Hi, people who build camera gimbals, sensor turntables and light arms keep asking us for a joint they can simply bolt in. I'd like us to make a flat gimbal motor actuator with a hollow output hub, and with its angle sensor and driver inside. It runs on 24 V and is rated at 0.8 N m at 618 rpm, with 1.93 N m for a second or two and 74.4 W from the supply at the rated point. The usual load is a balanced 3.3 kg camera, standing on it, hung from it, or with the axis level and its centre of mass within 30 mm of the output face. It must turn endlessly, have no play, know its angle at switch-on and read it in steps of 0.05° or finer.

It has to fit in 75 mm diameter by 35 mm height, connectors included, and weigh under 320 g. Payloads bolt on with four M3 screws on a 33 mm circle and centre on a 23.6 mm spigot, 1.5 mm high. Many also have a 20 mm stub that reaches 16 mm below the output face. No cable has to pass right through. The back goes flat on an aluminium bracket with four M3 screws on a 60 mm circle. Screws enter up to 4 mm at both ends. The customers' harness comes in from the side with an XT30 power plug and a 2 x 2 PHD signal plug, 2 mm pitch, and they want both CAN and RS485. It works in dry places, indoors or under a cover, in air from -10 to +40 °C.

Plan on 1,500 a year. We have lathes, mills, a press brake, a laser, printers and an assembly room with winding benches. Nearby suppliers do casting, moulding, stamping, sintering, plating, painting, anodising, rubber and circuit boards.

## Design

**Torque without play**

The torque is modest, but the joint may have no play and must resolve 0.05°. A gear would let me use a smaller motor. With only 0.05 mm of tooth play at 25 mm radius, though, it would lose 0.05/25 rad, or 0.11°. So the motor drives the load directly.

Direct drive wants the air gap as far out as possible, since torque goes with its radius squared. With the magnets outside the stator, a Ø68 drum gives a gap radius of 30.9 mm. The shear stress in the gap over a 9.8 mm stack is then T/(2πr²L): 14 kPa at 0.8 N m and 33 kPa at 1.93 N m. A rotor inside the stator loses. Even in the full Ø75, a 1 mm wall and the same 11.75 mm of yoke and teeth leave a gap radius of 24.75 mm. The stack would grow to 15.3 mm, and the drum from 31 to about 36.5 mm, over the limit.

I take 24 teeth and 28 poles. The winding factor is 0.933, and the cogging is split into 168 small steps a turn. The magnets are 1.5 mm thick and 5.5 wide, and the running gap is 0.33 mm. I assume 0.85 T under each magnet, which gives a fundamental of about 1 T. A 2.6 mm tooth then carries 0.85 × 5.5/2.6 = 1.8 T, about as much as the steel takes well. Half that flux returns through the 1.4 mm steel ring at 1.7 T.

Each tooth has 26 turns of 0.56 mm wire, and eight coils in series make a phase of 208 turns. The phase constant is 2 × 208 × 0.933 × 1 × 0.0098 × 0.0309 = 0.118 V s/rad. Rated torque needs 0.8/(1.5 × 0.118) = 4.5 A amplitude, 3.2 A rms. At 618 rpm the back-EMF between leads is 13 V and the resistance adds about 3.4 V, so 24 V has room to spare. Peak torque would take 10.9 A if the iron stayed linear. It won't, so the driver allows 16 A.

**A hollow hub with the sensor beneath it**

A 20 mm stub calls for a bore of about 22. The hub round it has a 1.5 mm wall, which gives a 25 mm journal. Two 25 × 32 × 4 bearings fit a tube inside the 38 mm stator bore, with 3 mm of tube wall. The next heavier series, 25 × 37 × 7, would leave 0.5 mm of wall.

The bearings sit 8.6 mm apart, back to back. Their outer rings bear on one shoulder in the tube, so it takes the camera's 33 N both ways. The spacer between the inner rings is 0.08 mm shorter than that shoulder. A lock ring clamps the rings and spacer, which takes out the end play and preloads the pair by an estimated 100 N. Spacers are sorted by length and picked to suit each pair. With the axis level and the camera 30 mm out, the front bearing carries 33 × 48/8.6 = 184 N. The short span is the price of the low drum.

For the angle I could put a ring encoder round the hub, which would keep the bore open right through. It needs a hole of about 28 mm in a 64 mm board, a fifth of its area and all of its middle. No cable has to pass, so I end the wide bore at 19 mm and put a diametrically magnetised ring on the axis beneath. A 14-bit chip on the board's underside reads it in steps of 360/16,384 = 0.022°. The magnet's holder has a closed floor, so that nothing dropped into the bore reaches the board.

**The load goes round the thin cover**

The stator carrier is one piece of 6061-T6: bearing tube, plate, mounting posts and board pillars. Its four posts pass through the rear cup's floor and end flush with the mounting face. The bracket therefore holds the carrier itself, and the cup can be a 1 mm wall with a 1.3 mm floor. The plate's rim alone centres the cup. The posts clear their holes by 0.15 mm a side, so they don't fight it.

Carrier, cup and rotor cap are turned from bar and then milled. Die castings would still need their seats and threads cut, and 1,500 a year is little to carry three tools. Turning lets me cut the carrier's bearing and stator seats in one chucking. The rotor ring is mild steel, because it carries flux. It is pressed 0.04 mm onto the aluminium cap and bonded. Aluminium shrinks more than steel, by 65.2 × 40 × 11.6e-6 = 0.03 mm at -20 °C, so 0.01 mm is left. At +80 °C I estimate 140 MPa in the ring against a yield of 235.

The core is 28 stamped sheets of 0.35 mm, 42,000 a year, which is work for a die. They come with a bonding coat. Epoxy powder fused onto the stack insulates the slots in 0.15 mm, where moulded liners of 0.5 mm would make neighbouring coils touch at the slots' roots. A 2 mm dowel keys the stack to the tube. At peak it would see 1.93/0.019 = 102 N, or 8.5 MPa in shear, even without the glue.

**Wiring, heat and the way together**

No cable crosses the joint. Inside, loose motor leads would have to be threaded through the plate and soldered to every board. Instead a moulded block on the coils' ends holds five pins: three phases and two for a thermistor. They pass the plate in insulating sleeves and plug into sockets in the board, which two dowels guide. The pins are rated 18 A, over the 16 A limit. Both harness connectors sit on the board in a side notch, with their mouths inside the Ø68 outline.

A phase has 8 × 0.77 m of wire, or 0.43 Ω, so the rated copper loss is 3 × 3.2² × 0.43 = 13 W cold. Two silicone pads, 2.5 mm thick in a 2 mm gap, take the transistors' heat from the board to the cup's floor. At 16 A the copper makes 1.5 × 16² × 0.43 = 165 W and its 41 g warm by about 10 K a second, which suits peaks of a second or two.

Dowels, key and front bearing go into the carrier first, then the wound stator. The rotor comes down in a guide, because the magnets snatch. Spacer, rear bearing and lock ring follow from behind, then the board, and last the cup with its pads. For service, four screws free the cup and four more the board. The bonded bearings aren't meant to be changed.

**Against the brief**

- Size: met, Ø68 × 31 mm against Ø75 × 35, connectors included.
- Mass: met on paper. A rough sum of the pieces comes to 279 g against the 320 allowed. The specification still says 261 g and must be corrected. The first units are to be weighed.
- Interfaces: met. All eight M3 holes have 4.5 mm of full thread for screws that enter 4. A 23.62 mm recess, 2 deep, takes the 23.6 mm spigot, 1.5 high. The bore is 22.05 mm wide and 19 deep for the stub.
- 0.8 N m at 618 rpm: enough voltage and current on paper, to be tested. In 40 °C air, with the drum at 80 °C, its 0.010 m² of free surface sheds only about 4 W. The bracket must take the rest, so a plastic bracket would mean a lower rating. Metal burns skin at a one-second touch from about 65 °C, so the controller is to keep the drum under 60 °C, which isn't in the model yet. It is to cut the current when the winding's thermistor, averaged over a minute to let short peaks pass, reaches 60 °C, since the winding heats the drum and is the hotter of the two. The surface then sheds at most about 2 W, which may lower the rating in warm air, so the torque that is left and the drum's temperature are to be measured on an aluminium bracket at 40 °C. If less than 0.8 N m is left, the carrier needs a thicker path to the bracket, or the drum a touch guard and a higher limit.
- 1.93 N m: to be tested, since it depends on saturation.
- 74.4 W: to be tested. Output takes 52 W, which leaves 22 W for all losses.
- Camera load: standing and hung, met, with preload three times the weight. With the axis level, bearing life is to be tested.
- Endless turning, angle at switch-on: met by the layout. No play: with the axis upright, the estimated 100 N of preload covers the camera's 33 N at room temperature; how heat and cold change it is to be worked out. With the axis level, the front bearing's 184 N is more than the preload, so that is to be tested, and if play opens, a shorter spacer must raise the preload. Step size: met, 0.022°. Accuracy is to be tested, also on a steel bracket, which weakens the magnet's field.
- CAN and RS485: met, both on the four-pin header.
- Dry use, -10 to +40 °C: the ring's press fit keeps 0.01 mm at -20 °C, but only at nominal sizes. Tolerances for ring and cap must be set so that some press is left, or the bond shown to hold alone; the whole joint is to be tested hot and cold. The notch is open and nothing seals against water.

Without power the joint swings freely, as there is no brake. There is no stop input either, so an emergency stop must cut the supply. A camera turning at 618 rpm would then coast on and could strike someone, so the controller must brake the motor as soon as the supply drops, a function the design still lacks. It has to feed the board from the braking energy, so it can't simply keep the winding shorted, which gives none back. The board must stay awake until the camera stands, which is to be tested from full speed with 3.3 kg. Braking energy goes back to the supply, and above 28 V the controller burns it in the winding.

design.py (build123d, millimetres) builds the pieces and their assembly, and ends with product, the parts list, where each made piece names the folder of its shop programs.

FILE: design.py
"""DD7010 direct-drive servo actuator, 24 V winding: outer-rotor motor, absolute encoder and driver in one drum."""

from math import cos, radians, sin, tan

from build123d import *


# Body; heights count from the rear face
BODY_D = 68
HEIGHT = 31
CUP_H = 14.5
ROTOR_H = 15.9
ROTOR_ANGLE = -6
CHAMFER = 0.3
EDGE_BREAK = 0.15
RELIEF_W, RELIEF_DEPTH = 0.8, 0.15  # undercut at a shoulder that a square edge sits on
DRILL_POINT = 140

# Tapped holes: thread, pitch, depth of the full thread
M3 = (3, 0.5, 4.5)
M2 = (2, 0.4, 5)
TAP_RUN, CHIP_ROOM = 2, 1.5  # in pitches: a bottoming tap's tip past the full thread
TAP_LEAD = 0.1

# Rotor cap; depths count from the output face
OUTPUT_PCD = 33  # output flange: 4 x M3 x 4.5
RECESS_D, RECESS_DEPTH = 23.62, 2  # centring recess 23.6 +0.05
BORE_D, BORE_DEPTH = 22.05, 19  # bore 22 +0.1
OPENING_D = 5
CAP_RIM = 2.9
CAP_WEB = 1.6
BOSS_D, BOSS_DEPTH = 38.6, 3.5  # its step overhangs the stator's bore, and clears the tallest stack
BLIND_D, BLIND_DEPTH = 37.2, 7  # the boss goes on inside the stator's bore and closes the output holes
SKIRT_BORE, SKIRT_DEPTH = 62.4, 6
SHOULDER_D = 27.2
HUB_LENGTH = 22.5
LOCK_PITCH, LOCK_THREAD_LENGTH, LOCK_CHAMFER = 0.75, 3, 0.5  # M25 x 0.75

# Rotor ring and pole magnets
RING_H = ROTOR_H - CAP_RIM
RING_BORE = 65.2
RING_PRESS = 0.04  # bonded too; 0.01 is left at -20 C, and the ring's mouth bears 140 MPa at +80 C
POLES = 28
MAGNET_W, MAGNET_T, MAGNET_L = 5.5, 1.5, 10
MAGNET_GLUE = 0.02
MAGNET_DEPTH = 4.9
COMB_SLOT = 5.6  # teeth on the cap's skirt that space and drive the magnets

# Bearings 6705ZZ, back to back: the lock ring clamps both inner rings and the spacer to the hub's shoulder
BEARING_BORE, BEARING_D, BEARING_W = 25, 32, 4
SEAT_D = 32.02  # the outer rings are bonded, since warm aluminium lets go of a light press
JOURNAL_D = 24.98  # both inner rings are bonded
INNER_RING_D, OUTER_RING_BORE = 27.3, 29.8
BOSS_GAP = 0.4  # from the turning boss to the tube and the front outer ring
SPACER_BORE = 25.1
SPACER_SHORT = 0.08  # against the tube's shoulder: takes up the end play and preloads the pair with 100 N
LOCK_D, LOCK_H = 28, 2.5
LOCK_SLOT_W, LOCK_SLOT_DEPTH = 3.2, 0.7  # for a four-pin socket

# Encoder magnet and holder; the sensor lies on the axis under the board, 4.4 from the magnet, in an even field of 42 mT
WINDOW_D = 7.5  # in the bore's floor, over the magnet
HUB_FLOOR = 0.8
POCKET_D, HOLDER_PLAY, HOLDER_FLOOR = 15.7, 0.02, 0.8
TARGET_D, TARGET_H, TARGET_PLAY = 14, 4, 0.04

# Stator
TEETH = 24
STATOR_D, STATOR_BORE = 61.5, 38
SHEET, SHEETS = 0.35, 28
STACK_H = SHEET * SHEETS
YOKE_R, TOOTH_W, SHOE_R, SHOE_TIP = 20.6, 2.6, 29.7, 0.65
SLOT_OPENING, PUNCH_R = 1.9, 0.2
KEY_D, KEY_L, KEY_R, KEY_PLAY = 2, 6, 18.6, 0.1  # a dowel that lies between tube and stack
FIRST_TOOTH = 60
EPOXY, EPOXY_FROM_R, EPOXY_TO_R = 0.15, 20.3, 30.2
WIRE_D, WIRE_PITCH, FIRST_LAYER_TURNS, COIL_R = 0.56, 0.6, 14, 20.8
TAIL, TAILS = 1.7, ((22, 1), (22, -1))  # start and end of a coil
WINDING = "AabBCcaABbcC" * 2  # phase of each tooth; small letters are connected backwards
NTC_D, NTC_L, NTC_R, NTC_ANGLE, NTC_WIRE_D = 1.6, 4, 26.6, 82.5, 0.5
LINK_R = {"A": 24.2, "B": 24.9, "C": 25.6}  # the wire's way from pair to pair
STAR_D, STAR_BORE, STAR_L, STAR_R, STAR_TOOTH = 1.9, 1.4, 8, 27.7, 17

# Terminal block: the stator's plug. Its five pins pass the carrier's plate and enter sockets in the board
PHASE_PINS = {"A": (9, 20.3), "B": (0, 22.2), "C": (-9, 20.3)}
NTC_PINS = ((15.6, 24.6), (-15.6, 24.6))
BLOCK_RS, BLOCK_ANGLES, BLOCK_T, BLOCK_CORNER = (20.3, 31.2), (52, 128), 1, 1
SLEEVE_D, SLEEVE_H, SLEEVE_DRAFT, SLEEVE_HOLE_D = 3.5, 2, 2, 3.6  # round each pin, through the plate
PEG_RS, PEG_H, PEG_ANGLES, PEG_DRAFT, PEG_GLUE = (27, 29.2), 8.5, (67.5, 112.5), 0.5, 0.05  # wedges in two winding slots
RIB_RS = (27.1, 28.8)  # from peg to peg; the block stands on the coils' ends with it
PIN_D, PIN_L, PIN_KNURL_D, PIN_PRESS = 1.5, 11, 1.6, 0.08
PIN_COLLAR_D, PIN_COLLAR_H, PIN_CUP_D, PIN_CUP_DEPTH = 2.2, 0.5, 0.9, 2
SOCKET_D, SOCKET_L, SOCKET_FLANGE_D, SOCKET_FLANGE_H, SOCKET_HOLE_D = 2.4, 3, 3, 0.4, 2.5

# Rear cup
CUP_BORE, CUP_FLOOR, CUP_CORNER = 66, 1.3, 0.4
NOTCH_W, NOTCH_H, NOTCH_Y, NOTCH_R, NOTCH_LIP_R = 22, 10.4, -27, 2, 0.6
MOUNT_PCD, MOUNT_ANGLE = 60, 45  # rear flange: 4 x M3 x 4.5
POST_HOLE_D = 6
POST_D = 5.7  # from plate to tip: clears the cup's hole, its corner radius and the screw's head
CUP_SCREW_PCD = 50
HEAD_D, HEAD_H, CUP_SCREW_L = 4, 0.5, 5
SINK_W = 4.2
SINK_DEPTH = 0.6  # keeps the heads under the mounting face
M2_CLEAR = 2.2

# Stator carrier
PLATE_D, PLATE_Z, PLATE_T, PLATE_RAMP = 65.92, 11, 1.5, 0.5
TUBE_D, LEDGE_D, TUBE_BORE = 37.94, 40.2, 30.4
POSTS_OUTER_D = 65.2  # the posts stand clear of the cup's bore, so that the plate alone centres it
PILLAR_D, PILLAR_R, PILLAR_ANGLE = 4.5, 29, 25
DOWEL_D, DOWEL_L, DOWEL_DEPTH, DOWEL_ANGLES = 2, 8, 5, (0, 180)  # they locate the board
DOWEL_PILOT_D, DOWEL_PILOT_DEPTH, DOWEL_HOLE_D = 1.8, 5.8, 2.05
CANS, CAN_ROOM_D, CAN_ROOM_DEPTH = ((-25.5, 6), (25.5, 6)), 7.4, 0.5  # headroom for the board's two bulk capacitors

# Driver board and what it carries
BOARD_Z, BOARD_T = 3.3, 1.6
BOARD_FRONT_W, BOARD_SWEEP = 17, 28  # the straight edge under the plugs, and how the rim falls back beside it
BOARD_D, BOARD_CUT_W = 64, 7
BOARD_SCREW_L, PAN_H = 6, 1.6
PAD_SIZE, PAD_T, PAD_YS, PAD_R = (24, 6), 2.5, (15.7, 26.7), 1.5
XT_X, XT_W, XT_L, XT_H, XT_WALL = -4, 9.9, 9, 5.2, 0.6  # AMASS XT30PW-M
XT_PITCH, XT_PIN_D, XT_LEG_D, XT_LEG_Y, XT_HOLE_D, XT_MOUTH = 5, 2, 1.7, 13.1, 1.9, 6
XT_EAR_PITCH, XT_EAR_Y, XT_EAR_D, XT_EAR_HOLE_D = 11, 3.1, 0.8, 1
PHD_X, PHD_W, PHD_L, PHD_H, PHD_WALL = 5.9, 5.9, 6.5, 5, 0.45  # JST PHD, 2 x 2
PHD_PITCH, PHD_PIN, PHD_LEG_Y, PHD_HOLE_D, PHD_MOUTH = 2, 0.5, 7, 0.75, 5
LEG_PROUD = 0.8  # legs are clipped under the board

# Levels and places that follow
RING_Z = HEIGHT - ROTOR_H
MAGNET_Z = HEIGHT - MAGNET_DEPTH - MAGNET_L
STACK_Z = MAGNET_Z + (MAGNET_L - STACK_H) / 2
STACK_MID = STACK_Z + STACK_H / 2
COIL_END_Z = STACK_Z - EPOXY - 2 * WIRE_PITCH
TUBE_TOP = HEIGHT - BLIND_DEPTH - BOSS_GAP
POCKET_DEPTH = BORE_DEPTH + HUB_FLOOR
FRONT_BEARING_Z, REAR_BEARING_Z = TUBE_TOP - BEARING_W, PLATE_Z
FRONT_INNER_Z, REAR_INNER_Z = FRONT_BEARING_Z - SPACER_SHORT / 2, REAR_BEARING_Z + SPACER_SHORT / 2
SHOULDER_DEPTH = HEIGHT - FRONT_INNER_Z - BEARING_W
SPACER_H = FRONT_INNER_Z - REAR_INNER_Z - BEARING_W
BOARD_TOP = BOARD_Z + BOARD_T
PLATE_TOP = PLATE_Z + PLATE_T
BLOCK_TOP = PLATE_TOP + BLOCK_T
PINS = [*PHASE_PINS.values(), *NTC_PINS]
TOOTH_ANGLES = [FIRST_TOOTH + k * 360 / TEETH for k in range(TEETH)]
POST_ANGLES = [MOUNT_ANGLE + k * 90 for k in range(4)]
PILLAR_ANGLES = [PILLAR_ANGLE, 180 - PILLAR_ANGLE, 180 + PILLAR_ANGLE, -PILLAR_ANGLE]
ON_FLOOR = (Align.CENTER, Align.CENTER, Align.MIN)


def polar(radius, angle, across=0):
    """The point at a radius and angle, shifted sideways by across."""
    a = radians(angle)
    return radius * cos(a) - across * sin(a), radius * sin(a) + across * cos(a)


def half_section(*corners):
    """The section of a turned piece from its corners: (diameter, z) or (diameter, z, chamfer)."""
    with BuildSketch(Plane.XZ, mode=Mode.PRIVATE) as section:
        with BuildLine():
            Polyline([(d / 2, z) for d, z, *_ in corners], close=True)
        make_face()
        for d, z, size in (corner for corner in corners if len(corner) == 3):
            chamfer(section.vertices().sort_by_distance((d / 2, z, 0))[0], size)
    return section.sketch


def drill_point(d):
    """How far a drill's tip runs ahead of its full diameter."""
    return d / 2 / tan(radians(DRILL_POINT / 2))


def tap_depths(pitch, depth):
    """How deep the tap's tip and the drill's full diameter go for a depth of full thread."""
    return depth + TAP_RUN * pitch, depth + (TAP_RUN + CHIP_ROOM) * pitch


def tapped_hole(thread, pitch, depth, flat=False):
    """A blind tapped hole that runs up from z = 0, with its lead-in; it ends flat or in the drill's point."""
    core, (tapped, drilled) = thread - pitch, tap_depths(pitch, depth)
    with BuildPart(mode=Mode.PRIVATE) as hole:
        revolve(half_section((0, 0), (thread + 2 * TAP_LEAD, 0), (thread, TAP_LEAD), (thread, tapped), (core, tapped),
                             (core, drilled), (0, drilled if flat else drilled + drill_point(core))), Axis.Z)
    return hole.part


def dowel_hole():
    """A reamed blind hole that runs up from z = 0"""
    with BuildPart(mode=Mode.PRIVATE) as hole:
        revolve(half_section((0, 0), (DOWEL_D + 2 * CHAMFER, 0), (DOWEL_D, CHAMFER), (DOWEL_D, DOWEL_DEPTH), (DOWEL_PILOT_D, DOWEL_DEPTH),
                             (DOWEL_PILOT_D, DOWEL_PILOT_DEPTH), (0, DOWEL_PILOT_DEPTH + drill_point(DOWEL_PILOT_D))), Axis.Z)
    return hole.part


def notch_outline():
    """The connector notch, seen from the rear."""
    with BuildSketch(mode=Mode.PRIVATE) as notch:
        with Locations((0, NOTCH_Y)):
            RectangleRounded(NOTCH_W, NOTCH_W, NOTCH_R, align=(Align.CENTER, Align.MAX))
    return notch.sketch


def make_rotor_cap():
    """Output flange, hollow hub and magnet comb in one piece; z = 0 is the output face."""
    skirt_d = RING_BORE + RING_PRESS
    with BuildPart() as cap:
        revolve(half_section(
            (RECESS_D, 0, EDGE_BREAK), (BODY_D, 0, CHAMFER), (BODY_D, -CAP_RIM, EDGE_BREAK),
            (skirt_d, -CAP_RIM), (skirt_d, -SKIRT_DEPTH, CHAMFER), (SKIRT_BORE, -SKIRT_DEPTH),
            (SKIRT_BORE, -CAP_WEB), (BOSS_D, -CAP_WEB), (BOSS_D, -BOSS_DEPTH),
            (BLIND_D, -BOSS_DEPTH), (BLIND_D, -BLIND_DEPTH, CHAMFER),
            (SHOULDER_D, -BLIND_DEPTH), (SHOULDER_D, -SHOULDER_DEPTH), (JOURNAL_D, -SHOULDER_DEPTH),
            (JOURNAL_D, -HUB_LENGTH, LOCK_CHAMFER), (POCKET_D, -HUB_LENGTH, CHAMFER), (POCKET_D, -POCKET_DEPTH),
            (WINDOW_D, -POCKET_DEPTH), (WINDOW_D, -BORE_DEPTH), (BORE_D, -BORE_DEPTH), (BORE_D, -RECESS_DEPTH, EDGE_BREAK),
            (RECESS_D, -RECESS_DEPTH)), Axis.Z)
        with BuildSketch(Plane.XY.offset(-MAGNET_DEPTH)):
            with PolarLocations(RING_BORE / 2, POLES):
                Rectangle(4 * MAGNET_T, COMB_SLOT)
        extrude(amount=MAGNET_DEPTH - SKIRT_DEPTH, mode=Mode.SUBTRACT)
        with PolarLocations(OUTPUT_PCD / 2, 4):
            add(tapped_hole(*M3, flat=True), rotation=(180, 0, 0), mode=Mode.SUBTRACT)
    return cap.part


def make_rotor_ring():
    """The steel ring that closes the magnets' flux."""
    with BuildPart() as ring:
        revolve(half_section((RING_BORE, 0, EDGE_BREAK), (BODY_D, 0, EDGE_BREAK),
                             (BODY_D, RING_H, EDGE_BREAK), (RING_BORE, RING_H, CHAMFER)), Axis.Z)
    return ring.part


def make_pole_magnet():
    """An arc magnet on the +x side of the rotor's axis"""
    back = RING_BORE / 2 - MAGNET_GLUE
    with BuildPart() as magnet:
        with BuildSketch():
            Circle(back)
            Circle(back - MAGNET_T, mode=Mode.SUBTRACT)
            Rectangle(RING_BORE, MAGNET_W, align=(Align.MIN, Align.CENTER), mode=Mode.INTERSECT)
        extrude(amount=MAGNET_L)
    return magnet.part


def make_lock_ring():
    """Tightened to 3 N m against the rear inner ring, and locked with adhesive"""
    with BuildPart() as ring:
        revolve(half_section((BEARING_BORE, 0), (LOCK_D, 0, CHAMFER),
                             (LOCK_D, LOCK_H, CHAMFER), (BEARING_BORE, LOCK_H)), Axis.Z)
        with BuildSketch():
            with PolarLocations(LOCK_D / 2, 4):
                Rectangle(LOCK_D / 2, LOCK_SLOT_W)
        extrude(amount=LOCK_SLOT_DEPTH, mode=Mode.SUBTRACT)
    return ring.part


def make_bearing_spacer():
    """Between the inner rings; spacers are sorted in steps of 0.005 and picked to suit each pair's end play"""
    with BuildPart() as spacer:
        revolve(half_section((SPACER_BORE, 0, EDGE_BREAK), (SHOULDER_D, 0),
                             (SHOULDER_D, SPACER_H), (SPACER_BORE, SPACER_H, EDGE_BREAK)), Axis.Z)
    return spacer.part


def make_magnet_holder():
    """A cup that is bonded into the hub's end; its floor shuts the bore off from the board. z = 0 is its rim"""
    outside, inside, bottom = POCKET_D - HOLDER_PLAY, TARGET_D + TARGET_PLAY, -TARGET_H - HOLDER_FLOOR
    with BuildPart() as holder:
        revolve(half_section((inside, 0, EDGE_BREAK), (outside, 0, CHAMFER), (outside, bottom, CHAMFER),
                             (0, bottom), (0, -TARGET_H), (inside, -TARGET_H)), Axis.Z)
    return holder.part


def make_encoder_magnet():
    """A ring that is magnetised across its diameter."""
    with BuildPart() as magnet:
        revolve(half_section((OPENING_D, 0), (TARGET_D, 0, CHAMFER),
                             (TARGET_D, TARGET_H, CHAMFER), (OPENING_D, TARGET_H)), Axis.Z)
    return magnet.part


def make_inner_ring():
    with BuildPart() as ring:
        revolve(half_section((BEARING_BORE, 0, CHAMFER), (INNER_RING_D, 0),
                             (INNER_RING_D, BEARING_W), (BEARING_BORE, BEARING_W, CHAMFER)), Axis.Z)
    return ring.part


def make_outer_ring():
    """With its shields, which stand back from the faces."""
    shield_bore, shield = INNER_RING_D + 0.1, 0.3
    with BuildPart() as ring:
        revolve(half_section(
            (shield_bore, shield), (OUTER_RING_BORE, shield), (OUTER_RING_BORE, 0), (BEARING_D, 0, CHAMFER),
            (BEARING_D, BEARING_W, CHAMFER), (OUTER_RING_BORE, BEARING_W),
            (OUTER_RING_BORE, BEARING_W - shield), (shield_bore, BEARING_W - shield)), Axis.Z)
    return ring.part


def slot_corners():
    """One winding slot, about the +x axis; its mouth runs out past the rim"""
    half = 180 / TEETH
    side = [polar(YOKE_R, half, -TOOTH_W / 2), polar(SHOE_R, half, -TOOTH_W / 2),
            (STATOR_D / 2 - SHOE_TIP, SLOT_OPENING / 2), (STATOR_D / 2 + SHOE_TIP, SLOT_OPENING / 2)]
    return [(x, -y) for x, y in side] + side[::-1]


def lamination_bore():
    """The bore with the notch for the key, on the +x side"""
    with BuildSketch(mode=Mode.PRIVATE) as bore:
        Circle(STATOR_BORE / 2)
        with Locations((KEY_R, 0)):
            Circle((KEY_D + KEY_PLAY) / 2)
        fillet(bore.vertices().filter_by(lambda v: abs(v.Y) > PUNCH_R), PUNCH_R)
    return bore.sketch


def stator_outline(coat=0.0):
    """Yoke and teeth, with a tooth on +x; coat narrows the slots."""
    with BuildSketch(mode=Mode.PRIVATE) as slot:
        Polygon(*slot_corners(), align=None)
        if coat:
            offset(amount=-coat, kind=Kind.INTERSECTION)
        fillet(slot.vertices(), PUNCH_R)
    with BuildSketch(mode=Mode.PRIVATE) as outline:
        Circle(STATOR_D / 2)
        with PolarLocations(0, TEETH, 180 / TEETH):
            add(slot.sketch, mode=Mode.SUBTRACT)
    return outline.sketch


def make_lamination():
    with BuildPart() as lamination:
        extrude(stator_outline(), SHEET)
        extrude(lamination_bore(), SHEET, mode=Mode.SUBTRACT)
    return lamination.part


def make_slot_insulation():
    """Epoxy fused on the stack; the bore and the pole faces stay bare"""
    with BuildPart() as coat:
        with BuildSketch(Plane.XY.offset(-EPOXY)):
            add(stator_outline(EPOXY))
            Circle(EPOXY_TO_R, mode=Mode.INTERSECT)
            Circle(EPOXY_FROM_R, mode=Mode.SUBTRACT)
        extrude(amount=STACK_H + 2 * EPOXY)
        extrude(stator_outline(), STACK_H, mode=Mode.SUBTRACT)
    return coat.part


def make_coil():
    """26 turns on a tooth along +x, one layer outward and one back; z = 0 is the middle of the stack"""
    window = (TOOTH_W + 2 * EPOXY, STACK_H + 2 * EPOXY)
    with BuildPart() as coil:
        for turn in range(FIRST_LAYER_TURNS):
            build = WIRE_PITCH * (1 if turn in (0, FIRST_LAYER_TURNS - 1) else 2)
            with BuildPart() as ridge:
                with BuildSketch(Plane.YZ.offset(COIL_R + turn * WIRE_PITCH)):
                    RectangleRounded(window[0] + 2 * build, window[1] + 2 * build, build)
                extrude(amount=WIRE_PITCH)
                chamfer(ridge.faces().filter_by(Axis.X).edges(), WIRE_D / 4)
        with BuildSketch(Plane.YZ):
            Rectangle(*window)
        extrude(amount=STATOR_D / 2, mode=Mode.SUBTRACT)
        with Locations([(x, y, -STACK_H / 2 - TAIL) for x, y in TAILS]):
            Cylinder(WIRE_D / 2, TAIL - EPOXY - WIRE_PITCH, align=ON_FLOOR)
    return coil.part


def make_thermistor():
    with BuildPart() as bead:
        Cylinder(NTC_D / 2, NTC_L, align=ON_FLOOR)
        fillet(bead.edges().filter_by(GeomType.CIRCLE), NTC_D / 4)
    return bead.part


def ring_sector(inner, outer, start, end):
    with BuildSketch(mode=Mode.PRIVATE) as sector:
        Circle(outer)
        Circle(inner, mode=Mode.SUBTRACT)
        Polygon((0, 0), polar(2 * outer, start), polar(2 * outer, end), align=None, mode=Mode.INTERSECT)
    return sector.sketch


def make_terminal_block():
    """Holds the stator's five pins; z = 0 lies on the carrier's plate"""
    half, flank = 180 / TEETH, TOOTH_W / 2 + EPOXY + 2 * WIRE_PITCH + PEG_GLUE
    with BuildPart() as block:
        with BuildSketch() as arc:
            add(ring_sector(*BLOCK_RS, *BLOCK_ANGLES))
            fillet(arc.vertices(), BLOCK_CORNER)
        extrude(amount=BLOCK_T)
        with BuildSketch(Plane.XY.offset(BLOCK_T)):
            for angle in PEG_ANGLES:
                Polygon(*[polar(r, angle + side * half, -side * flank) for r, side in zip((*PEG_RS, *PEG_RS[::-1]), (-1, -1, 1, 1))], align=None)
        extrude(amount=PEG_H, taper=PEG_DRAFT)
        chamfer(block.edges().group_by(Axis.Z)[-1], CHAMFER)
        with BuildSketch(Plane.XY.offset(BLOCK_T)):
            add(ring_sector(*RIB_RS, *PEG_ANGLES))
        extrude(amount=COIL_END_Z - BLOCK_TOP - PEG_GLUE)
        with Locations([(x, y, -SLEEVE_H) for x, y in PINS]):
            Cone(SLEEVE_D / 2 - SLEEVE_H * tan(radians(SLEEVE_DRAFT)), SLEEVE_D / 2, SLEEVE_H, align=ON_FLOOR)
            chamfer(block.edges().group_by(Axis.Z)[0], CHAMFER)
            Cylinder((PIN_KNURL_D - PIN_PRESS) / 2, SLEEVE_H + BLOCK_T, align=ON_FLOOR, mode=Mode.SUBTRACT)
    return block.part


def make_terminal_pin():
    """Pressed into the block up to its collar; z = 0 is the mouth of its solder cup"""
    seat = -BLOCK_T - SLEEVE_H
    with BuildPart() as pin:
        revolve(half_section(
            (0, -PIN_CUP_DEPTH), (PIN_CUP_D, -PIN_CUP_DEPTH), (PIN_CUP_D, 0), (PIN_KNURL_D, 0, EDGE_BREAK), (PIN_KNURL_D, seat),
            (PIN_COLLAR_D, seat), (PIN_COLLAR_D, seat - PIN_COLLAR_H), (PIN_D, seat - PIN_COLLAR_H),
            (PIN_D, -PIN_L, CHAMFER), (0, -PIN_L)), Axis.Z)
    return pin.part


def make_terminal_socket():
    """A receptacle with a spring clip inside; z = 0 is the seat of its flange"""
    end = SOCKET_FLANGE_H - SOCKET_L
    with BuildPart() as socket:
        revolve(half_section((PIN_D, SOCKET_FLANGE_H, CHAMFER), (SOCKET_FLANGE_D, SOCKET_FLANGE_H), (SOCKET_FLANGE_D, 0),
                             (SOCKET_D, 0), (SOCKET_D, end, EDGE_BREAK), (PIN_D, end)), Axis.Z)
    return socket.part


def dowel(diameter, length):
    with BuildPart() as pin:
        Cylinder(diameter / 2, length, align=ON_FLOOR)
        chamfer(pin.edges().filter_by(GeomType.CIRCLE), diameter / 10)
    return pin.part


def make_stator_key():
    return dowel(KEY_D, KEY_L)


def make_board_dowel():
    return dowel(DOWEL_D, DOWEL_L)


def make_star_point():
    """The sleeve shrunk over the phases' three ends, which are twisted and soldered; it is shut toward -y"""
    with BuildPart() as sleeve:
        Cylinder(STAR_D / 2, STAR_L, rotation=(90, 0, 0))
        fillet(sleeve.edges().group_by(Axis.Y)[0], STAR_D / 3)
        with Locations((0, STAR_D / 2)):
            Cylinder(STAR_BORE / 2, STAR_L - STAR_D, rotation=(90, 0, 0), mode=Mode.SUBTRACT)
    return sleeve.part


def coil_terminals(tooth):
    """Where the current enters and leaves a tooth's coil, as (radius, angle, across)."""
    tails = [(x, TOOTH_ANGLES[tooth], y) for x, y in TAILS]
    return tails if WINDING[tooth].isupper() else tails[::-1]


def phase_teeth(phase):
    return [tooth for tooth, letter in enumerate(WINDING) if letter.upper() == phase]


def make_stator_carrier():
    """Bearing tube, plate, mounting posts and board pillars in one piece; z = 0 is the rear face."""
    relief_d = TUBE_D - 2 * RELIEF_DEPTH
    with BuildPart() as carrier:
        with BuildSketch(Plane.XY.offset(CUP_FLOOR)):
            with PolarLocations((MOUNT_PCD + CUP_SCREW_PCD) / 4, 4, MOUNT_ANGLE):
                SlotCenterToCenter((MOUNT_PCD - CUP_SCREW_PCD) / 2, POST_D)
        extrude(amount=PLATE_Z - CUP_FLOOR)
        with PolarLocations(MOUNT_PCD / 2, 4, MOUNT_ANGLE):
            Cylinder(POST_D / 2, CUP_FLOOR, align=ON_FLOOR)
        with Locations([(*polar(PILLAR_R, angle), BOARD_TOP) for angle in (*PILLAR_ANGLES, *DOWEL_ANGLES)]):
            Cylinder(PILLAR_D / 2, PLATE_Z - BOARD_TOP, align=ON_FLOOR)
        revolve(half_section((0, 0), (POSTS_OUTER_D, 0, CHAMFER), (POSTS_OUTER_D, PLATE_Z), (0, PLATE_Z)), Axis.Z, mode=Mode.INTERSECT)
        revolve(half_section(
            (SEAT_D, PLATE_Z, CHAMFER), (POSTS_OUTER_D, PLATE_Z), (PLATE_D, PLATE_Z + PLATE_RAMP), (PLATE_D, PLATE_TOP, CHAMFER),
            (LEDGE_D, PLATE_TOP), (LEDGE_D, STACK_Z), (relief_d, STACK_Z), (relief_d, STACK_Z + RELIEF_W),
            (TUBE_D, STACK_Z + RELIEF_W), (TUBE_D, TUBE_TOP, CHAMFER), (SEAT_D, TUBE_TOP, CHAMFER),
            (SEAT_D, FRONT_BEARING_Z), (TUBE_BORE, FRONT_BEARING_Z),
            (TUBE_BORE, REAR_BEARING_Z + BEARING_W), (SEAT_D, REAR_BEARING_Z + BEARING_W)), Axis.Z)
        with BuildSketch(Plane.XY.offset(STACK_Z)):
            with PolarLocations(KEY_R + KEY_D / 2, 1, FIRST_TOOTH):
                SlotCenterToCenter(KEY_D, KEY_D + KEY_PLAY)
        extrude(amount=TUBE_TOP - STACK_Z, mode=Mode.SUBTRACT)
        with Locations([(x, y, PLATE_Z) for x, y in PINS]):
            Cylinder(SLEEVE_HOLE_D / 2, PLATE_T, align=ON_FLOOR, mode=Mode.SUBTRACT)
        with Locations([(x, y, PLATE_Z) for x, y in CANS]):
            Cylinder(CAN_ROOM_D / 2, CAN_ROOM_DEPTH, align=ON_FLOOR, mode=Mode.SUBTRACT)
        with Locations(dowel_places(BOARD_TOP)):
            add(dowel_hole(), mode=Mode.SUBTRACT)
        with PolarLocations(MOUNT_PCD / 2, 4, MOUNT_ANGLE):
            add(tapped_hole(*M3), mode=Mode.SUBTRACT)
        with Locations(cup_screw_places(CUP_FLOOR) + board_screw_places(BOARD_TOP)):
            add(tapped_hole(*M2), mode=Mode.SUBTRACT)
    return carrier.part


def cup_screw_places(z):
    return [(*polar(CUP_SCREW_PCD / 2, angle), z) for angle in POST_ANGLES]


def board_screw_places(z):
    return [(*polar(PILLAR_R, angle), z) for angle in PILLAR_ANGLES]


def dowel_places(z):
    return [(*polar(PILLAR_R, angle), z) for angle in DOWEL_ANGLES]


def make_rear_cup():
    """The fixed drum; z = 0 is the rear face."""
    with BuildPart() as cup:
        revolve(half_section((0, 0), (BODY_D, 0, CHAMFER), (BODY_D, CUP_H, EDGE_BREAK),
                             (CUP_BORE, CUP_H, CHAMFER), (CUP_BORE, CUP_FLOOR), (0, CUP_FLOOR)), Axis.Z)
        fillet(cup.edges().filter_by(GeomType.CIRCLE).filter_by_position(Axis.Z, CUP_FLOOR, CUP_FLOOR), CUP_CORNER)
        extrude(notch_cut(), NOTCH_H, mode=Mode.SUBTRACT)
        with PolarLocations(MOUNT_PCD / 2, 4, MOUNT_ANGLE):
            Cylinder(POST_HOLE_D / 2, CUP_FLOOR + 2 * CUP_CORNER, align=ON_FLOOR, mode=Mode.SUBTRACT)
        with BuildSketch():
            with PolarLocations((MOUNT_PCD + CUP_SCREW_PCD) / 4, 4, MOUNT_ANGLE):
                SlotCenterToCenter((MOUNT_PCD - CUP_SCREW_PCD) / 2, SINK_W)
        extrude(amount=SINK_DEPTH, mode=Mode.SUBTRACT)
        with Locations(cup_screw_places(0)):
            Cylinder(M2_CLEAR / 2, CUP_FLOOR, align=ON_FLOOR, mode=Mode.SUBTRACT)
    return cup.part


def notch_cut():
    """The notch with the rounded lips at which it meets the drum."""
    with BuildSketch(mode=Mode.PRIVATE) as drum:
        Circle(BODY_D / 2 + 0.01)
        add(notch_outline(), mode=Mode.SUBTRACT)
        fillet(drum.vertices().group_by(Axis.Y)[0], NOTCH_LIP_R)
    with BuildSketch(mode=Mode.PRIVATE) as cut:
        Circle(BODY_D)
        add(drum.sketch, mode=Mode.SUBTRACT)
    return cut.sketch


def board_outline():
    with BuildSketch(mode=Mode.PRIVATE) as outline:
        Circle(BOARD_D / 2)
        with Locations((0, NOTCH_Y)):
            Trapezoid(BOARD_FRONT_W + 2 * BOARD_D / tan(radians(BOARD_SWEEP)), BOARD_D, BOARD_SWEEP, rotation=180,
                      align=(Align.CENTER, Align.MAX), mode=Mode.INTERSECT)
        with PolarLocations(MOUNT_PCD / 2, 4, MOUNT_ANGLE):
            SlotCenterToCenter(MOUNT_PCD - CUP_SCREW_PCD, BOARD_CUT_W, mode=Mode.SUBTRACT)
    return outline.sketch


def board_holes():
    """Every hole that a screw, dowel, socket or leg passes, as (x, y, diameter)."""
    holes = [(x, y, M2_CLEAR) for x, y, _ in board_screw_places(0)]
    holes += [(x, y, DOWEL_HOLE_D) for x, y, _ in dowel_places(0)] + [(x, y, SOCKET_HOLE_D) for x, y in PINS]
    for side in (-1, 1):
        holes.append((XT_X + side * XT_PITCH / 2, NOTCH_Y + XT_LEG_Y, XT_HOLE_D))
        holes.append((XT_X + side * XT_EAR_PITCH / 2, NOTCH_Y + XT_EAR_Y, XT_EAR_HOLE_D))
        holes += [(PHD_X + side * PHD_PITCH / 2, NOTCH_Y + PHD_LEG_Y + row * PHD_PITCH, PHD_HOLE_D) for row in (0, 1)]
    return holes


def make_driver_board():
    with BuildPart() as board:
        with BuildSketch():
            add(board_outline())
            for x, y, d in board_holes():
                with Locations((x, y)):
                    Circle(d / 2, mode=Mode.SUBTRACT)
        extrude(amount=BOARD_T)
    return board.part


def make_power_plug():
    """The XT30's shroud; its mouth is at y = 0 and its keyed side, ground, toward -x."""
    with BuildPart() as plug:
        Box(XT_W, XT_L, XT_H, align=(Align.CENTER, Align.MIN, Align.MIN))
        with BuildSketch(Plane.XZ) as mouth:
            with Locations((0, XT_H / 2)):
                Rectangle(XT_W - 2 * XT_WALL, XT_H - 2 * XT_WALL)
            chamfer(mouth.vertices().group_by(Axis.X)[0], 2 * XT_WALL)
        extrude(amount=-XT_MOUTH, mode=Mode.SUBTRACT)
        with BuildSketch(Plane.XZ):
            with Locations((-XT_PITCH / 2, XT_H / 2), (XT_PITCH / 2, XT_H / 2)):
                Circle(XT_PIN_D / 2)
        extrude(amount=-XT_L, mode=Mode.SUBTRACT)
        for side in (-1, 1):
            with Locations((side * XT_EAR_PITCH / 2, XT_EAR_Y)):
                Box(XT_EAR_PITCH - XT_W, 2, XT_WALL, align=ON_FLOOR)
                Cylinder(XT_EAR_D / 2, BOARD_T + LEG_PROUD, align=(Align.CENTER, Align.CENTER, Align.MAX))
    return plug.part


def make_power_contact():
    """A cross-slit bullet with its leg bent down through the board."""
    with BuildPart() as contact:
        with BuildSketch(Plane.XZ.offset(-XT_WALL)):
            with Locations((0, XT_H / 2)):
                Circle(XT_PIN_D / 2)
        extrude(amount=XT_WALL - XT_L)
        chamfer(contact.edges().group_by(Axis.Y)[0], CHAMFER)
        with Locations((0, XT_WALL, XT_H / 2)):
            for turn in (45, -45):
                Box(XT_PIN_D, XT_MOUTH, CHAMFER, rotation=(0, turn, 0), mode=Mode.SUBTRACT)
        with BuildLine() as leg:
            FilletPolyline((0, XT_L, XT_H / 2), (0, XT_LEG_Y, XT_H / 2), (0, XT_LEG_Y, -BOARD_T - LEG_PROUD), radius=XT_LEG_D)
        with BuildSketch(Plane.XZ.offset(-XT_L)):
            with Locations((0, XT_H / 2)):
                Circle(XT_LEG_D / 2)
        sweep(path=leg.wire())
    return contact.part


def make_signal_header():
    """The PHD's shroud, with the slot that keys its plug; its mouth is at y = 0."""
    with BuildPart() as header:
        Box(PHD_W, PHD_L, PHD_H, align=(Align.CENTER, Align.MIN, Align.MIN))
        with BuildSketch(Plane.XZ):
            with Locations((0, PHD_H / 2)):
                Rectangle(PHD_W - 2 * PHD_WALL, PHD_H - 2 * PHD_WALL)
            with Locations((0, PHD_H)):
                Rectangle(PHD_PITCH / 2, PHD_PITCH)
        extrude(amount=-PHD_MOUTH, mode=Mode.SUBTRACT)
        with BuildSketch(Plane.XZ):
            with Locations((0, PHD_H / 2)):
                with GridLocations(PHD_PITCH, PHD_PITCH, 2, 2):
                    Rectangle(PHD_PIN, PHD_PIN)
        extrude(amount=-PHD_L, mode=Mode.SUBTRACT)
    return header.part


def signal_pin(row):
    z, y = (PHD_H - PHD_PITCH) / 2 + row * PHD_PITCH, PHD_LEG_Y + row * PHD_PITCH
    with BuildPart() as pin:
        with BuildLine() as way:
            FilletPolyline((0, PHD_PITCH / 2, z), (0, y, z), (0, y, -BOARD_T - LEG_PROUD), radius=PHD_PIN * 0.8)
        with BuildSketch(Plane.XZ.offset(-PHD_PITCH / 2)):
            with Locations((0, z)):
                Rectangle(PHD_PIN, PHD_PIN)
        sweep(path=way.wire())
    return pin.part


def make_lower_signal_pin():
    return signal_pin(0)


def make_upper_signal_pin():
    return signal_pin(1)


def make_thermal_pad():
    """At its free thickness; the cup squeezes it against the board under a row of MOSFETs"""
    with BuildPart() as pad:
        with BuildSketch():
            RectangleRounded(*PAD_SIZE, PAD_R)
        extrude(amount=PAD_T)
    return pad.part


def cross_head_screw(head_h, length, crown):
    with BuildPart() as screw:
        Cylinder(HEAD_D / 2, head_h, align=ON_FLOOR)
        fillet(screw.edges().group_by(Axis.Z)[-1], crown)
        Cylinder(M2[0] / 2, length, align=(Align.CENTER, Align.CENTER, Align.MAX))
        chamfer(screw.edges().group_by(Axis.Z)[0], M2[1] * 0.6)
        for turn in (0, 90):
            with BuildSketch(Plane.XZ.rotated((0, 0, turn))):
                Polygon((-1.1, head_h), (-0.3, head_h - 1.1), (0.3, head_h - 1.1), (1.1, head_h), align=None)
            extrude(amount=0.25, both=True, mode=Mode.SUBTRACT)
    return screw.part


def make_cup_screw():
    return cross_head_screw(HEAD_H, CUP_SCREW_L, EDGE_BREAK)


def make_board_screw():
    return cross_head_screw(PAN_H, BOARD_SCREW_L, PAN_H / 2)


def heading(angle, outward, along, up=0):
    """A direction from its parts away from the axis, anticlockwise round it, and up."""
    return [*polar(outward, angle, along), up]


def wire(d, finish, *points):
    return {"d": d, "finish": finish, "through": [["stator", list(at), list(way)] for at, way in points]}


def winding_wires():
    """Each phase: its start in a terminal pin, the links from coil to coil, and its end in the star point."""
    tail_z, low_z, wires = STACK_Z - TAIL, STACK_Z - TAIL - WIRE_PITCH, []
    tail = lambda terminal: (*polar(*terminal), tail_z)
    bearing = lambda terminal: terminal[1] + terminal[2] / radians(terminal[0])
    star_angle, star_z = TOOTH_ANGLES[STAR_TOOTH], COIL_END_Z - STAR_D / 2
    for n, (phase, pin) in enumerate(PHASE_PINS.items()):
        coils = [coil_terminals(tooth) for tooth in phase_teeth(phase)]
        first = tail(coils[0][0])
        wires.append(wire(WIRE_D, "copper", ((*pin, BLOCK_TOP), (0, 0, 1)), (first, (first[0] - pin[0], first[1] - pin[1], 0))))
        for k, ((_, out), (into, _)) in enumerate(zip(coils, coils[1:])):
            a, b = bearing(out), bearing(into)
            ring = [(LINK_R[phase], a + 12 + (b - a - 24) * step / 2, low_z) for step in range(3)] if k % 2 else []
            wires.append(wire(WIRE_D, "copper", (tail(out), heading(a, 1, 1)),
                              *[((*polar(r, angle), z), heading(angle, 0, 1)) for r, angle, z in ring],
                              (tail(into), heading(b, -1, 1))))
        last, across = coils[-1][1], (n - 1) * WIRE_PITCH
        start = (bearing(last) - star_angle) % 360 + star_angle
        ring = range(round(start) - 14, round(star_angle) + 16, -15)
        wires.append(wire(WIRE_D, "copper", (tail(last), heading(start, 1, -0.3)),
                          *[((*polar(STAR_R + across, angle), star_z), heading(angle, 0, -1)) for angle in ring],
                          ((*polar(STAR_R + across / 2, star_angle, STAR_L / 2), star_z), heading(star_angle, 0, -1))))
    return wires


def thermistor_wires():
    """From the bead along the coils' ends, inside the block's pegs, to a terminal pin at each end."""
    z, r, wires = STACK_Z - TAIL, (LINK_R["C"] + PEG_RS[0]) / 2, []
    for pin, peg, side in zip(NTC_PINS, PEG_ANGLES, (-1, 1)):
        ring = [NTC_ANGLE + side * 7, peg]
        wires.append(wire(NTC_WIRE_D, "white plastic", ((*polar(NTC_R, NTC_ANGLE, side * NTC_WIRE_D * 0.6), STACK_Z), (0, 0, -1)),
                          *[((*polar(r, angle), z), heading(angle, 0, side)) for angle in ring],
                          ((*pin, BLOCK_TOP), (0, 0, -1))))
    return wires


def thread(size, pitch, start, length, male=False):
    x, y, z = start
    return {"male": male, "d": size, "pitch": pitch, "from": [x, y, z], "to": [x, y, z + length]}


def copies(name, count):
    return [f"{name}-{n}" for n in range(1, count + 1)]


def put(*names, way, travel):
    """A step of assembly along the axis: way is 1 from the output side, -1 from the rear."""
    return {"put": list(names), "from": [0, 0, way], "travel": travel}

if __name__ == "__main__":
    lamination, coil, pole_magnet = make_lamination(), make_coil(), make_pole_magnet()
    inner_ring, outer_ring = make_inner_ring(), make_outer_ring()
    power_contact, lower_pin, upper_pin = make_power_contact(), make_lower_signal_pin(), make_upper_signal_pin()
    cup_screw, board_screw, thermal_pad = make_cup_screw(), make_board_screw(), make_thermal_pad()
    terminal_pin, terminal_socket, board_dowel = make_terminal_pin(), make_terminal_socket(), make_board_dowel()
    rotor, core, head_down = Rot(0, 0, ROTOR_ANGLE), Rot(0, 0, FIRST_TOOTH), Rot(180, 0, 0)
    poles = [rotor * Rot(0, 0, k * 360 / POLES) * Pos(0, 0, MAGNET_Z) for k in range(POLES)]
    xt, phd = Pos(XT_X, NOTCH_Y, BOARD_TOP), Pos(PHD_X, NOTCH_Y, BOARD_TOP)

    assembly = Compound(children=[
        Pos(0, 0, 0) * make_stator_carrier(),  # Stator carrier-1
        Pos(0, 0, 0) * make_rear_cup(),  # Rear cup-1
        *[core * Pos(0, 0, STACK_Z + k * SHEET) * lamination for k in range(SHEETS)],  # Lamination
        core * Pos(0, 0, STACK_Z) * make_slot_insulation(),  # Slot insulation-1
        *[Rot(0, 0, angle) * Pos(0, 0, STACK_MID) * coil for angle in TOOTH_ANGLES],  # Coil
        Pos(*polar(NTC_R, NTC_ANGLE), STACK_Z) * make_thermistor(),  # Thermistor-1
        Rot(0, 0, TOOTH_ANGLES[STAR_TOOTH]) * Pos(STAR_R, 0, COIL_END_Z - STAR_D / 2) * make_star_point(),  # Star point-1
        Pos(0, 0, PLATE_TOP) * make_terminal_block(),  # Terminal block-1
        *[Pos(x, y, BLOCK_TOP) * terminal_pin for x, y in PINS],  # Terminal pin
        core * Pos(KEY_R, 0, STACK_Z) * make_stator_key(),  # Stator key-1
        *[Pos(0, 0, z) * outer_ring for z in (FRONT_BEARING_Z, REAR_BEARING_Z)],  # Bearing outer ring
        *[Pos(0, 0, z) * inner_ring for z in (FRONT_INNER_Z, REAR_INNER_Z)],  # Bearing inner ring
        rotor * Pos(0, 0, HEIGHT) * make_rotor_cap(),  # Rotor cap-1
        rotor * Pos(0, 0, RING_Z) * make_rotor_ring(),  # Rotor ring-1
        *[place * pole_magnet for place in poles[0::2]],  # North magnet
        *[place * pole_magnet for place in poles[1::2]],  # South magnet
        rotor * Pos(0, 0, FRONT_INNER_Z - SPACER_H) * make_bearing_spacer(),  # Bearing spacer-1
        rotor * Pos(0, 0, REAR_INNER_Z - LOCK_H) * make_lock_ring(),  # Lock ring-1
        rotor * Pos(0, 0, HEIGHT - POCKET_DEPTH) * make_magnet_holder(),  # Magnet holder-1
        rotor * Pos(0, 0, HEIGHT - POCKET_DEPTH - TARGET_H) * make_encoder_magnet(),  # Encoder magnet-1
        *[Pos(place) * board_dowel for place in dowel_places(BOARD_TOP + DOWEL_DEPTH - DOWEL_L)],  # Board dowel
        Pos(0, 0, BOARD_Z) * make_driver_board(),  # Driver board-1
        *[Pos(x, y, BOARD_TOP) * terminal_socket for x, y in PINS],  # Terminal socket
        xt * make_power_plug(),  # Power plug-1
        *[xt * Pos(side * XT_PITCH / 2, 0, 0) * power_contact for side in (-1, 1)],  # Power contact
        phd * make_signal_header(),  # Signal header-1
        *[phd * Pos(side * PHD_PITCH / 2, 0, 0) * lower_pin for side in (-1, 1)],  # Lower signal pin
        *[phd * Pos(side * PHD_PITCH / 2, 0, 0) * upper_pin for side in (-1, 1)],  # Upper signal pin
        *[Pos(0, y, CUP_FLOOR) * thermal_pad for y in PAD_YS],  # Thermal pad
        *[Pos(place) * head_down * board_screw for place in board_screw_places(BOARD_Z)],  # Board screw
        *[Pos(place) * head_down * cup_screw for place in cup_screw_places(SINK_DEPTH)],  # Cup screw
    ])

    sheets, coils = copies("Lamination", SHEETS), copies("Coil", TEETH)
    north, south = copies("North magnet", POLES // 2), copies("South magnet", POLES // 2)
    pins, sockets, dowels = copies("Terminal pin", len(PINS)), copies("Terminal socket", len(PINS)), copies("Board dowel", 2)
    power_plug = ["Power plug-1", *copies("Power contact", 2)]
    signal_header = ["Signal header-1", *copies("Lower signal pin", 2), *copies("Upper signal pin", 2)]
    ALUMINIUM, BLACK = "aluminium 6061-T6", "#232325 anodised"
    BEARING = "ball bearing 6705ZZ 25 x 32 x 4"
    XT30, PHD = "connector AMASS XT30PW-M, 15 A, 30 A peak", "connector JST PHD 2 x 2, 2.0 pitch, side entry"

    product = {
        "name": "DD7010 direct-drive servo actuator, 24 V",
        "yearly": 1500,
        "pieces": {
            "Stator carrier": {"folder": "stator_carrier", "material": ALUMINIUM, "finish": BLACK, "threads": [
                *[thread(*M3[:2], (*polar(MOUNT_PCD / 2, angle), 0), M3[2]) for angle in POST_ANGLES],
                *[thread(*M2[:2], place, M2[2]) for place in cup_screw_places(CUP_FLOOR) + board_screw_places(BOARD_TOP)]]},
            "Rear cup": {"folder": "rear_cup", "material": ALUMINIUM, "finish": BLACK},
            "Rotor cap": {"folder": "rotor_cap", "material": ALUMINIUM, "finish": BLACK, "threads": [
                thread(BEARING_BORE, LOCK_PITCH, (0, 0, -HUB_LENGTH), LOCK_THREAD_LENGTH, male=True),
                *[thread(*M3[:2], (*polar(OUTPUT_PCD / 2, k * 90), 0), -M3[2]) for k in range(4)]]},
            "Rotor ring": {"folder": "rotor_ring", "material": "mild steel S235", "finish": "#232325 paint"},
            "Lock ring": {"folder": "lock_ring", "material": ALUMINIUM, "finish": "aluminium",
                          "threads": [thread(BEARING_BORE, LOCK_PITCH, (0, 0, 0), LOCK_H)]},
            "Bearing spacer": {"folder": "bearing_spacer", "material": ALUMINIUM, "finish": "aluminium"},
            "Magnet holder": {"folder": "magnet_holder", "material": ALUMINIUM, "finish": "aluminium"},
            "Terminal block": {"folder": "terminal_block", "material": "PBT-GF30 V0", "finish": "black plastic"},
            "Lamination": {"folder": "lamination", "material": "electrical steel M270-35A", "finish": "steel"},
            "Driver board": {"folder": "driver_board", "material": "FR4", "finish": "#3d5236 plastic"},
            "Thermal pad": {"folder": "thermal_pad", "material": "silicone", "finish": "#8fa7c4 rubber"},
            "Slot insulation": {"bought": "epoxy resin powder, class F, fused on 0.15 thick", "material": "epoxy resin", "finish": "#3f7d4e plastic", "grams": 1.6},
            "Coil": {"bought": "enamelled copper magnet wire 0.56, class F, 0.77 m, wound on the tooth", "material": "copper", "finish": "copper", "grams": 1.7},
            "North magnet": {"bought": "arc magnet NdFeB N48SH 10 x 5.5 x 1.5, north inside", "material": "NdFeB", "finish": "nickel", "grams": 0.62},
            "South magnet": {"bought": "arc magnet NdFeB N48SH 10 x 5.5 x 1.5, south inside", "material": "NdFeB", "finish": "nickel", "grams": 0.62},
            "Encoder magnet": {"bought": "ring magnet NdFeB N45SH 14 x 5 x 4, diametric", "material": "NdFeB", "finish": "nickel", "grams": 4},
            # Balls, cage and shields count with the outer ring
            "Bearing outer ring": {"bought": BEARING, "material": "bearing steel 100Cr6", "finish": "steel", "grams": 4.5},
            "Bearing inner ring": {"bought": BEARING, "material": "bearing steel 100Cr6", "finish": "steel", "grams": 2.6},
            "Thermistor": {"bought": "NTC thermistor 10k B3950, epoxy bead with leads", "finish": "black plastic", "grams": 0.02},
            "Star point": {"bought": "heat-shrink sleeve, PVDF, 2.4 to 1.2, wall 0.25, 175 C", "finish": "white plastic", "grams": 0.02},
            "Terminal pin": {"bought": "connector pin 1.5 x 11, knurled shank, solder cup, 18 A", "material": "brass C360", "finish": "gold", "grams": 0.17},
            "Terminal socket": {"bought": "pin receptacle for 1.5 pins, 2.4 x 3, open bottom, 18 A", "material": "brass C360", "finish": "gold", "grams": 0.08},
            "Stator key": {"bought": f"ISO2338 {KEY_D}x{KEY_L}"},
            "Board dowel": {"bought": f"ISO2338 {DOWEL_D}x{DOWEL_L}"},
            "Power plug": {"bought": XT30, "material": "PA6", "finish": "#e8a020 plastic", "grams": 0.3},
            "Power contact": {"bought": XT30, "material": "brass C360", "finish": "gold", "grams": 0.4},
            "Signal header": {"bought": PHD, "material": "PA6", "finish": "white plastic", "grams": 0.12},
            "Lower signal pin": {"bought": PHD, "material": "brass C260", "finish": "tin", "grams": 0.02},
            "Upper signal pin": {"bought": PHD, "material": "brass C260", "finish": "tin", "grams": 0.03},
            "Board screw": {"bought": f"ISO7045 M2x{BOARD_SCREW_L}"},
            "Cup screw": {"bought": f"thin-head screw M2x{CUP_SCREW_L}, cross recess, head 4 x 0.5", "material": "bolt steel 23MnB4",
                          "finish": "blackened steel", "grams": 0.15, "threads": [thread(*M2[:2], (0, 0, 0), -CUP_SCREW_L, male=True)]},
        },
        "bodies": {
            "stator": ["Stator carrier-1"],
            "rotor": ["Rotor cap-1", "Rotor ring-1", *north, *south, *copies("Bearing inner ring", 2),
                      "Bearing spacer-1", "Lock ring-1", "Magnet holder-1", "Encoder magnet-1"],
        },
        "joins": [
            *[[sheet, "Stator carrier-1", "glue"] for sheet in sheets[3:int((TUBE_TOP - CHAMFER - STACK_Z) / SHEET)]],
            ["Stator key-1", "Stator carrier-1", "glue"],
            *[[a, b, "glue"] for a, b in zip(sheets, sheets[1:])],  # by the strip's own bonding coat, baked under pressure
            ["Slot insulation-1", sheets[-1], "glue"],  # fused to every sheet of the stack
            *[[name, "Slot insulation-1", "tie"] for name in coils],  # wound on under tension, then varnished
            ["Thermistor-1", coils[int((NTC_ANGLE - FIRST_TOOTH) * TEETH / 360)], "glue"],
            ["Star point-1", coils[STAR_TOOTH], "glue"],
            *[["Terminal block-1", coils[tooth], "glue"] for tooth in (1, 3)],  # by its pegs and rib
            ["Terminal block-1", "Stator carrier-1", "glue"],
            *[[name, "Terminal block-1", "press"] for name in pins],
            *[[name, "Stator carrier-1", "press"] for name in dowels],
            *[[name, "Stator carrier-1", "glue"] for name in copies("Bearing outer ring", 2)],
            *[[name, "Rotor cap-1", "glue"] for name in copies("Bearing inner ring", 2)],
            ["Lock ring-1", "Rotor cap-1", "glue"],  # thread locker, which the eight screws have too
            ["Rotor ring-1", "Rotor cap-1", "press"],
            ["Rotor ring-1", "Rotor cap-1", "glue"],  # retaining compound in the seat and on the shoulder
            *[[name, "Rotor ring-1", "glue"] for name in north + south],
            ["Magnet holder-1", "Rotor cap-1", "glue"],
            ["Encoder magnet-1", "Magnet holder-1", "glue"],
            *[[name, "Driver board-1", "solder"] for name in power_plug[1:] + signal_header[1:] + sockets],
            *[[name, "Rear cup-1", "glue"] for name in copies("Thermal pad", 2)],  # they cling by their own tack
        ],
        "joints": [{"name": "output", "type": "hinge", "on": "stator", "moves": "rotor", "at": [0, 0, STACK_MID], "axis": [0, 0, 1]}],
        # All 24 coils drive all 28 magnets; the speed is the rated 618 rpm, and 924 without load
        "drives": [{"joint": "output", "by": ["Coil-1", "North magnet-1"], "rated": 0.8, "peak": 1.93, "speed": 618 * 6, "brake": False}],
        "tools": [{"on": "Rotor cap-1", "at": [0, 0, HEIGHT], "payload_kg": 3.3}],
        # Rails: 24 V (12 to 24) from the outside supply through the XT30 and a 12 A fuse feeds bridge and gate driver:
        #   3.1 A rated, and 9 A while the winding takes its peak of 16 A;
        #   5 V, 0.6 A from the step-down converter feeds the regulator; 3.3 V, 0.15 A from the regulator feeds all logic.
        # Motor: three MOSFET half bridges, by sockets and terminal pins to teeth 1, 3 and 5; eight coils a phase, in star.
        #   The controller holds each phase to 16 A and sums its heat (I2t) from its own shunt, and stops the PWM at 23 A.
        #   The gate driver trips by itself on a short circuit, and the fuse opens if the PWM sticks.
        # Encoder: the 14-bit sensor sits on the board, on the axis under the ring magnet, and needs no cable.
        # Winding thermistor: two leads and the outer terminal pins to the controller's analogue input. CAN and RS485: the PHD header.
        # There is no brake, fan or stop input: the machine's stop button cuts the 24 V. Braking energy goes back to the supply;
        #   above 28 V the controller shorts the winding through the low switches, which burns it there. No cable crosses the joint.
        "cables": winding_wires() + thermistor_wires(),
        "order": [
            {"group": "terminals", "steps": [{"put": ["Terminal block-1"]}, put(*pins, way=-1, travel=10)]},
            {"group": "stator", "steps": [
                {"put": sheets[:1]},
                *[put(sheet, way=1, travel=5) for sheet in sheets[1:]],
                {"put": ["Slot insulation-1"], "in_place": "poured"},  # the hot stack is dipped in fluidised powder
                *[{"put": [name], "in_place": "wound"} for name in coils],
                put("Thermistor-1", way=-1, travel=10),
                put("Star point-1", way=-1, travel=10),
                put("@terminals", way=-1, travel=10)]},  # the five wire ends are soldered into the pins first
            {"group": "target", "steps": [{"put": ["Magnet holder-1"]}, put("Encoder magnet-1", way=1, travel=10)]},
            {"group": "rotor", "steps": [
                {"put": ["Rotor cap-1"]},
                put("Rotor ring-1", way=-1, travel=25),
                put(*north, way=-1, travel=20),
                put(*south, way=-1, travel=20),
                put("@target", way=-1, travel=10)]},
            {"group": "board", "steps": [
                {"put": ["Driver board-1"]},
                put(*sockets, way=1, travel=10),
                put(*power_plug, way=1, travel=10),
                put(*signal_header, way=1, travel=10)]},
            {"group": "cup", "steps": [{"put": ["Rear cup-1"]}, put(*copies("Thermal pad", 2), way=1, travel=20)]},
            {"put": ["Stator carrier-1"]},
            put(*dowels, way=-1, travel=15),
            put("Stator key-1", way=1, travel=15),
            put("Bearing outer ring-1", "Bearing inner ring-1", way=1, travel=10),
            put("@stator", way=1, travel=25),
            put("@rotor", way=1, travel=30),
            put("Bearing spacer-1", way=-1, travel=25),
            put("Bearing outer ring-2", "Bearing inner ring-2", way=-1, travel=20),
            put("Lock ring-1", way=-1, travel=20),
            put("@board", way=-1, travel=20),  # the dowels guide its sockets onto the stator's pins
            put(*copies("Board screw", 4), way=-1, travel=15),
            put("@cup", way=-1, travel=20),
            put(*copies("Cup screw", 4), way=-1, travel=10),
        ],
        "show": [
            {"move": {"output": 90}, "seconds": 1},
            {"move": {"output": -120}, "seconds": 1.5},
            {"move": {"output": 0}, "seconds": 1},
            {"move": {"output": 720}, "seconds": 2.5},
        ],
        "carries": [{"on": ["Rotor cap-1"], "newtons": 33, "way": [0, 0, way]} for way in (-1, 1)],  # standing on it, or hung from it
        "stands": False,
        "mounted": ["Stator carrier-1"],
        "spec": {
            "size": [BODY_D, BODY_D, HEIGHT], "grams": 261, "volts": 24, "watts": 74.4,
            "mates": [["Rotor cap-1", f"PCD {OUTPUT_PCD}"], ["Stator carrier-1", f"PCD {MOUNT_PCD}"]],
            "loads": [{"joint": "output", "newton_metres": 1.93}],
        },
    }
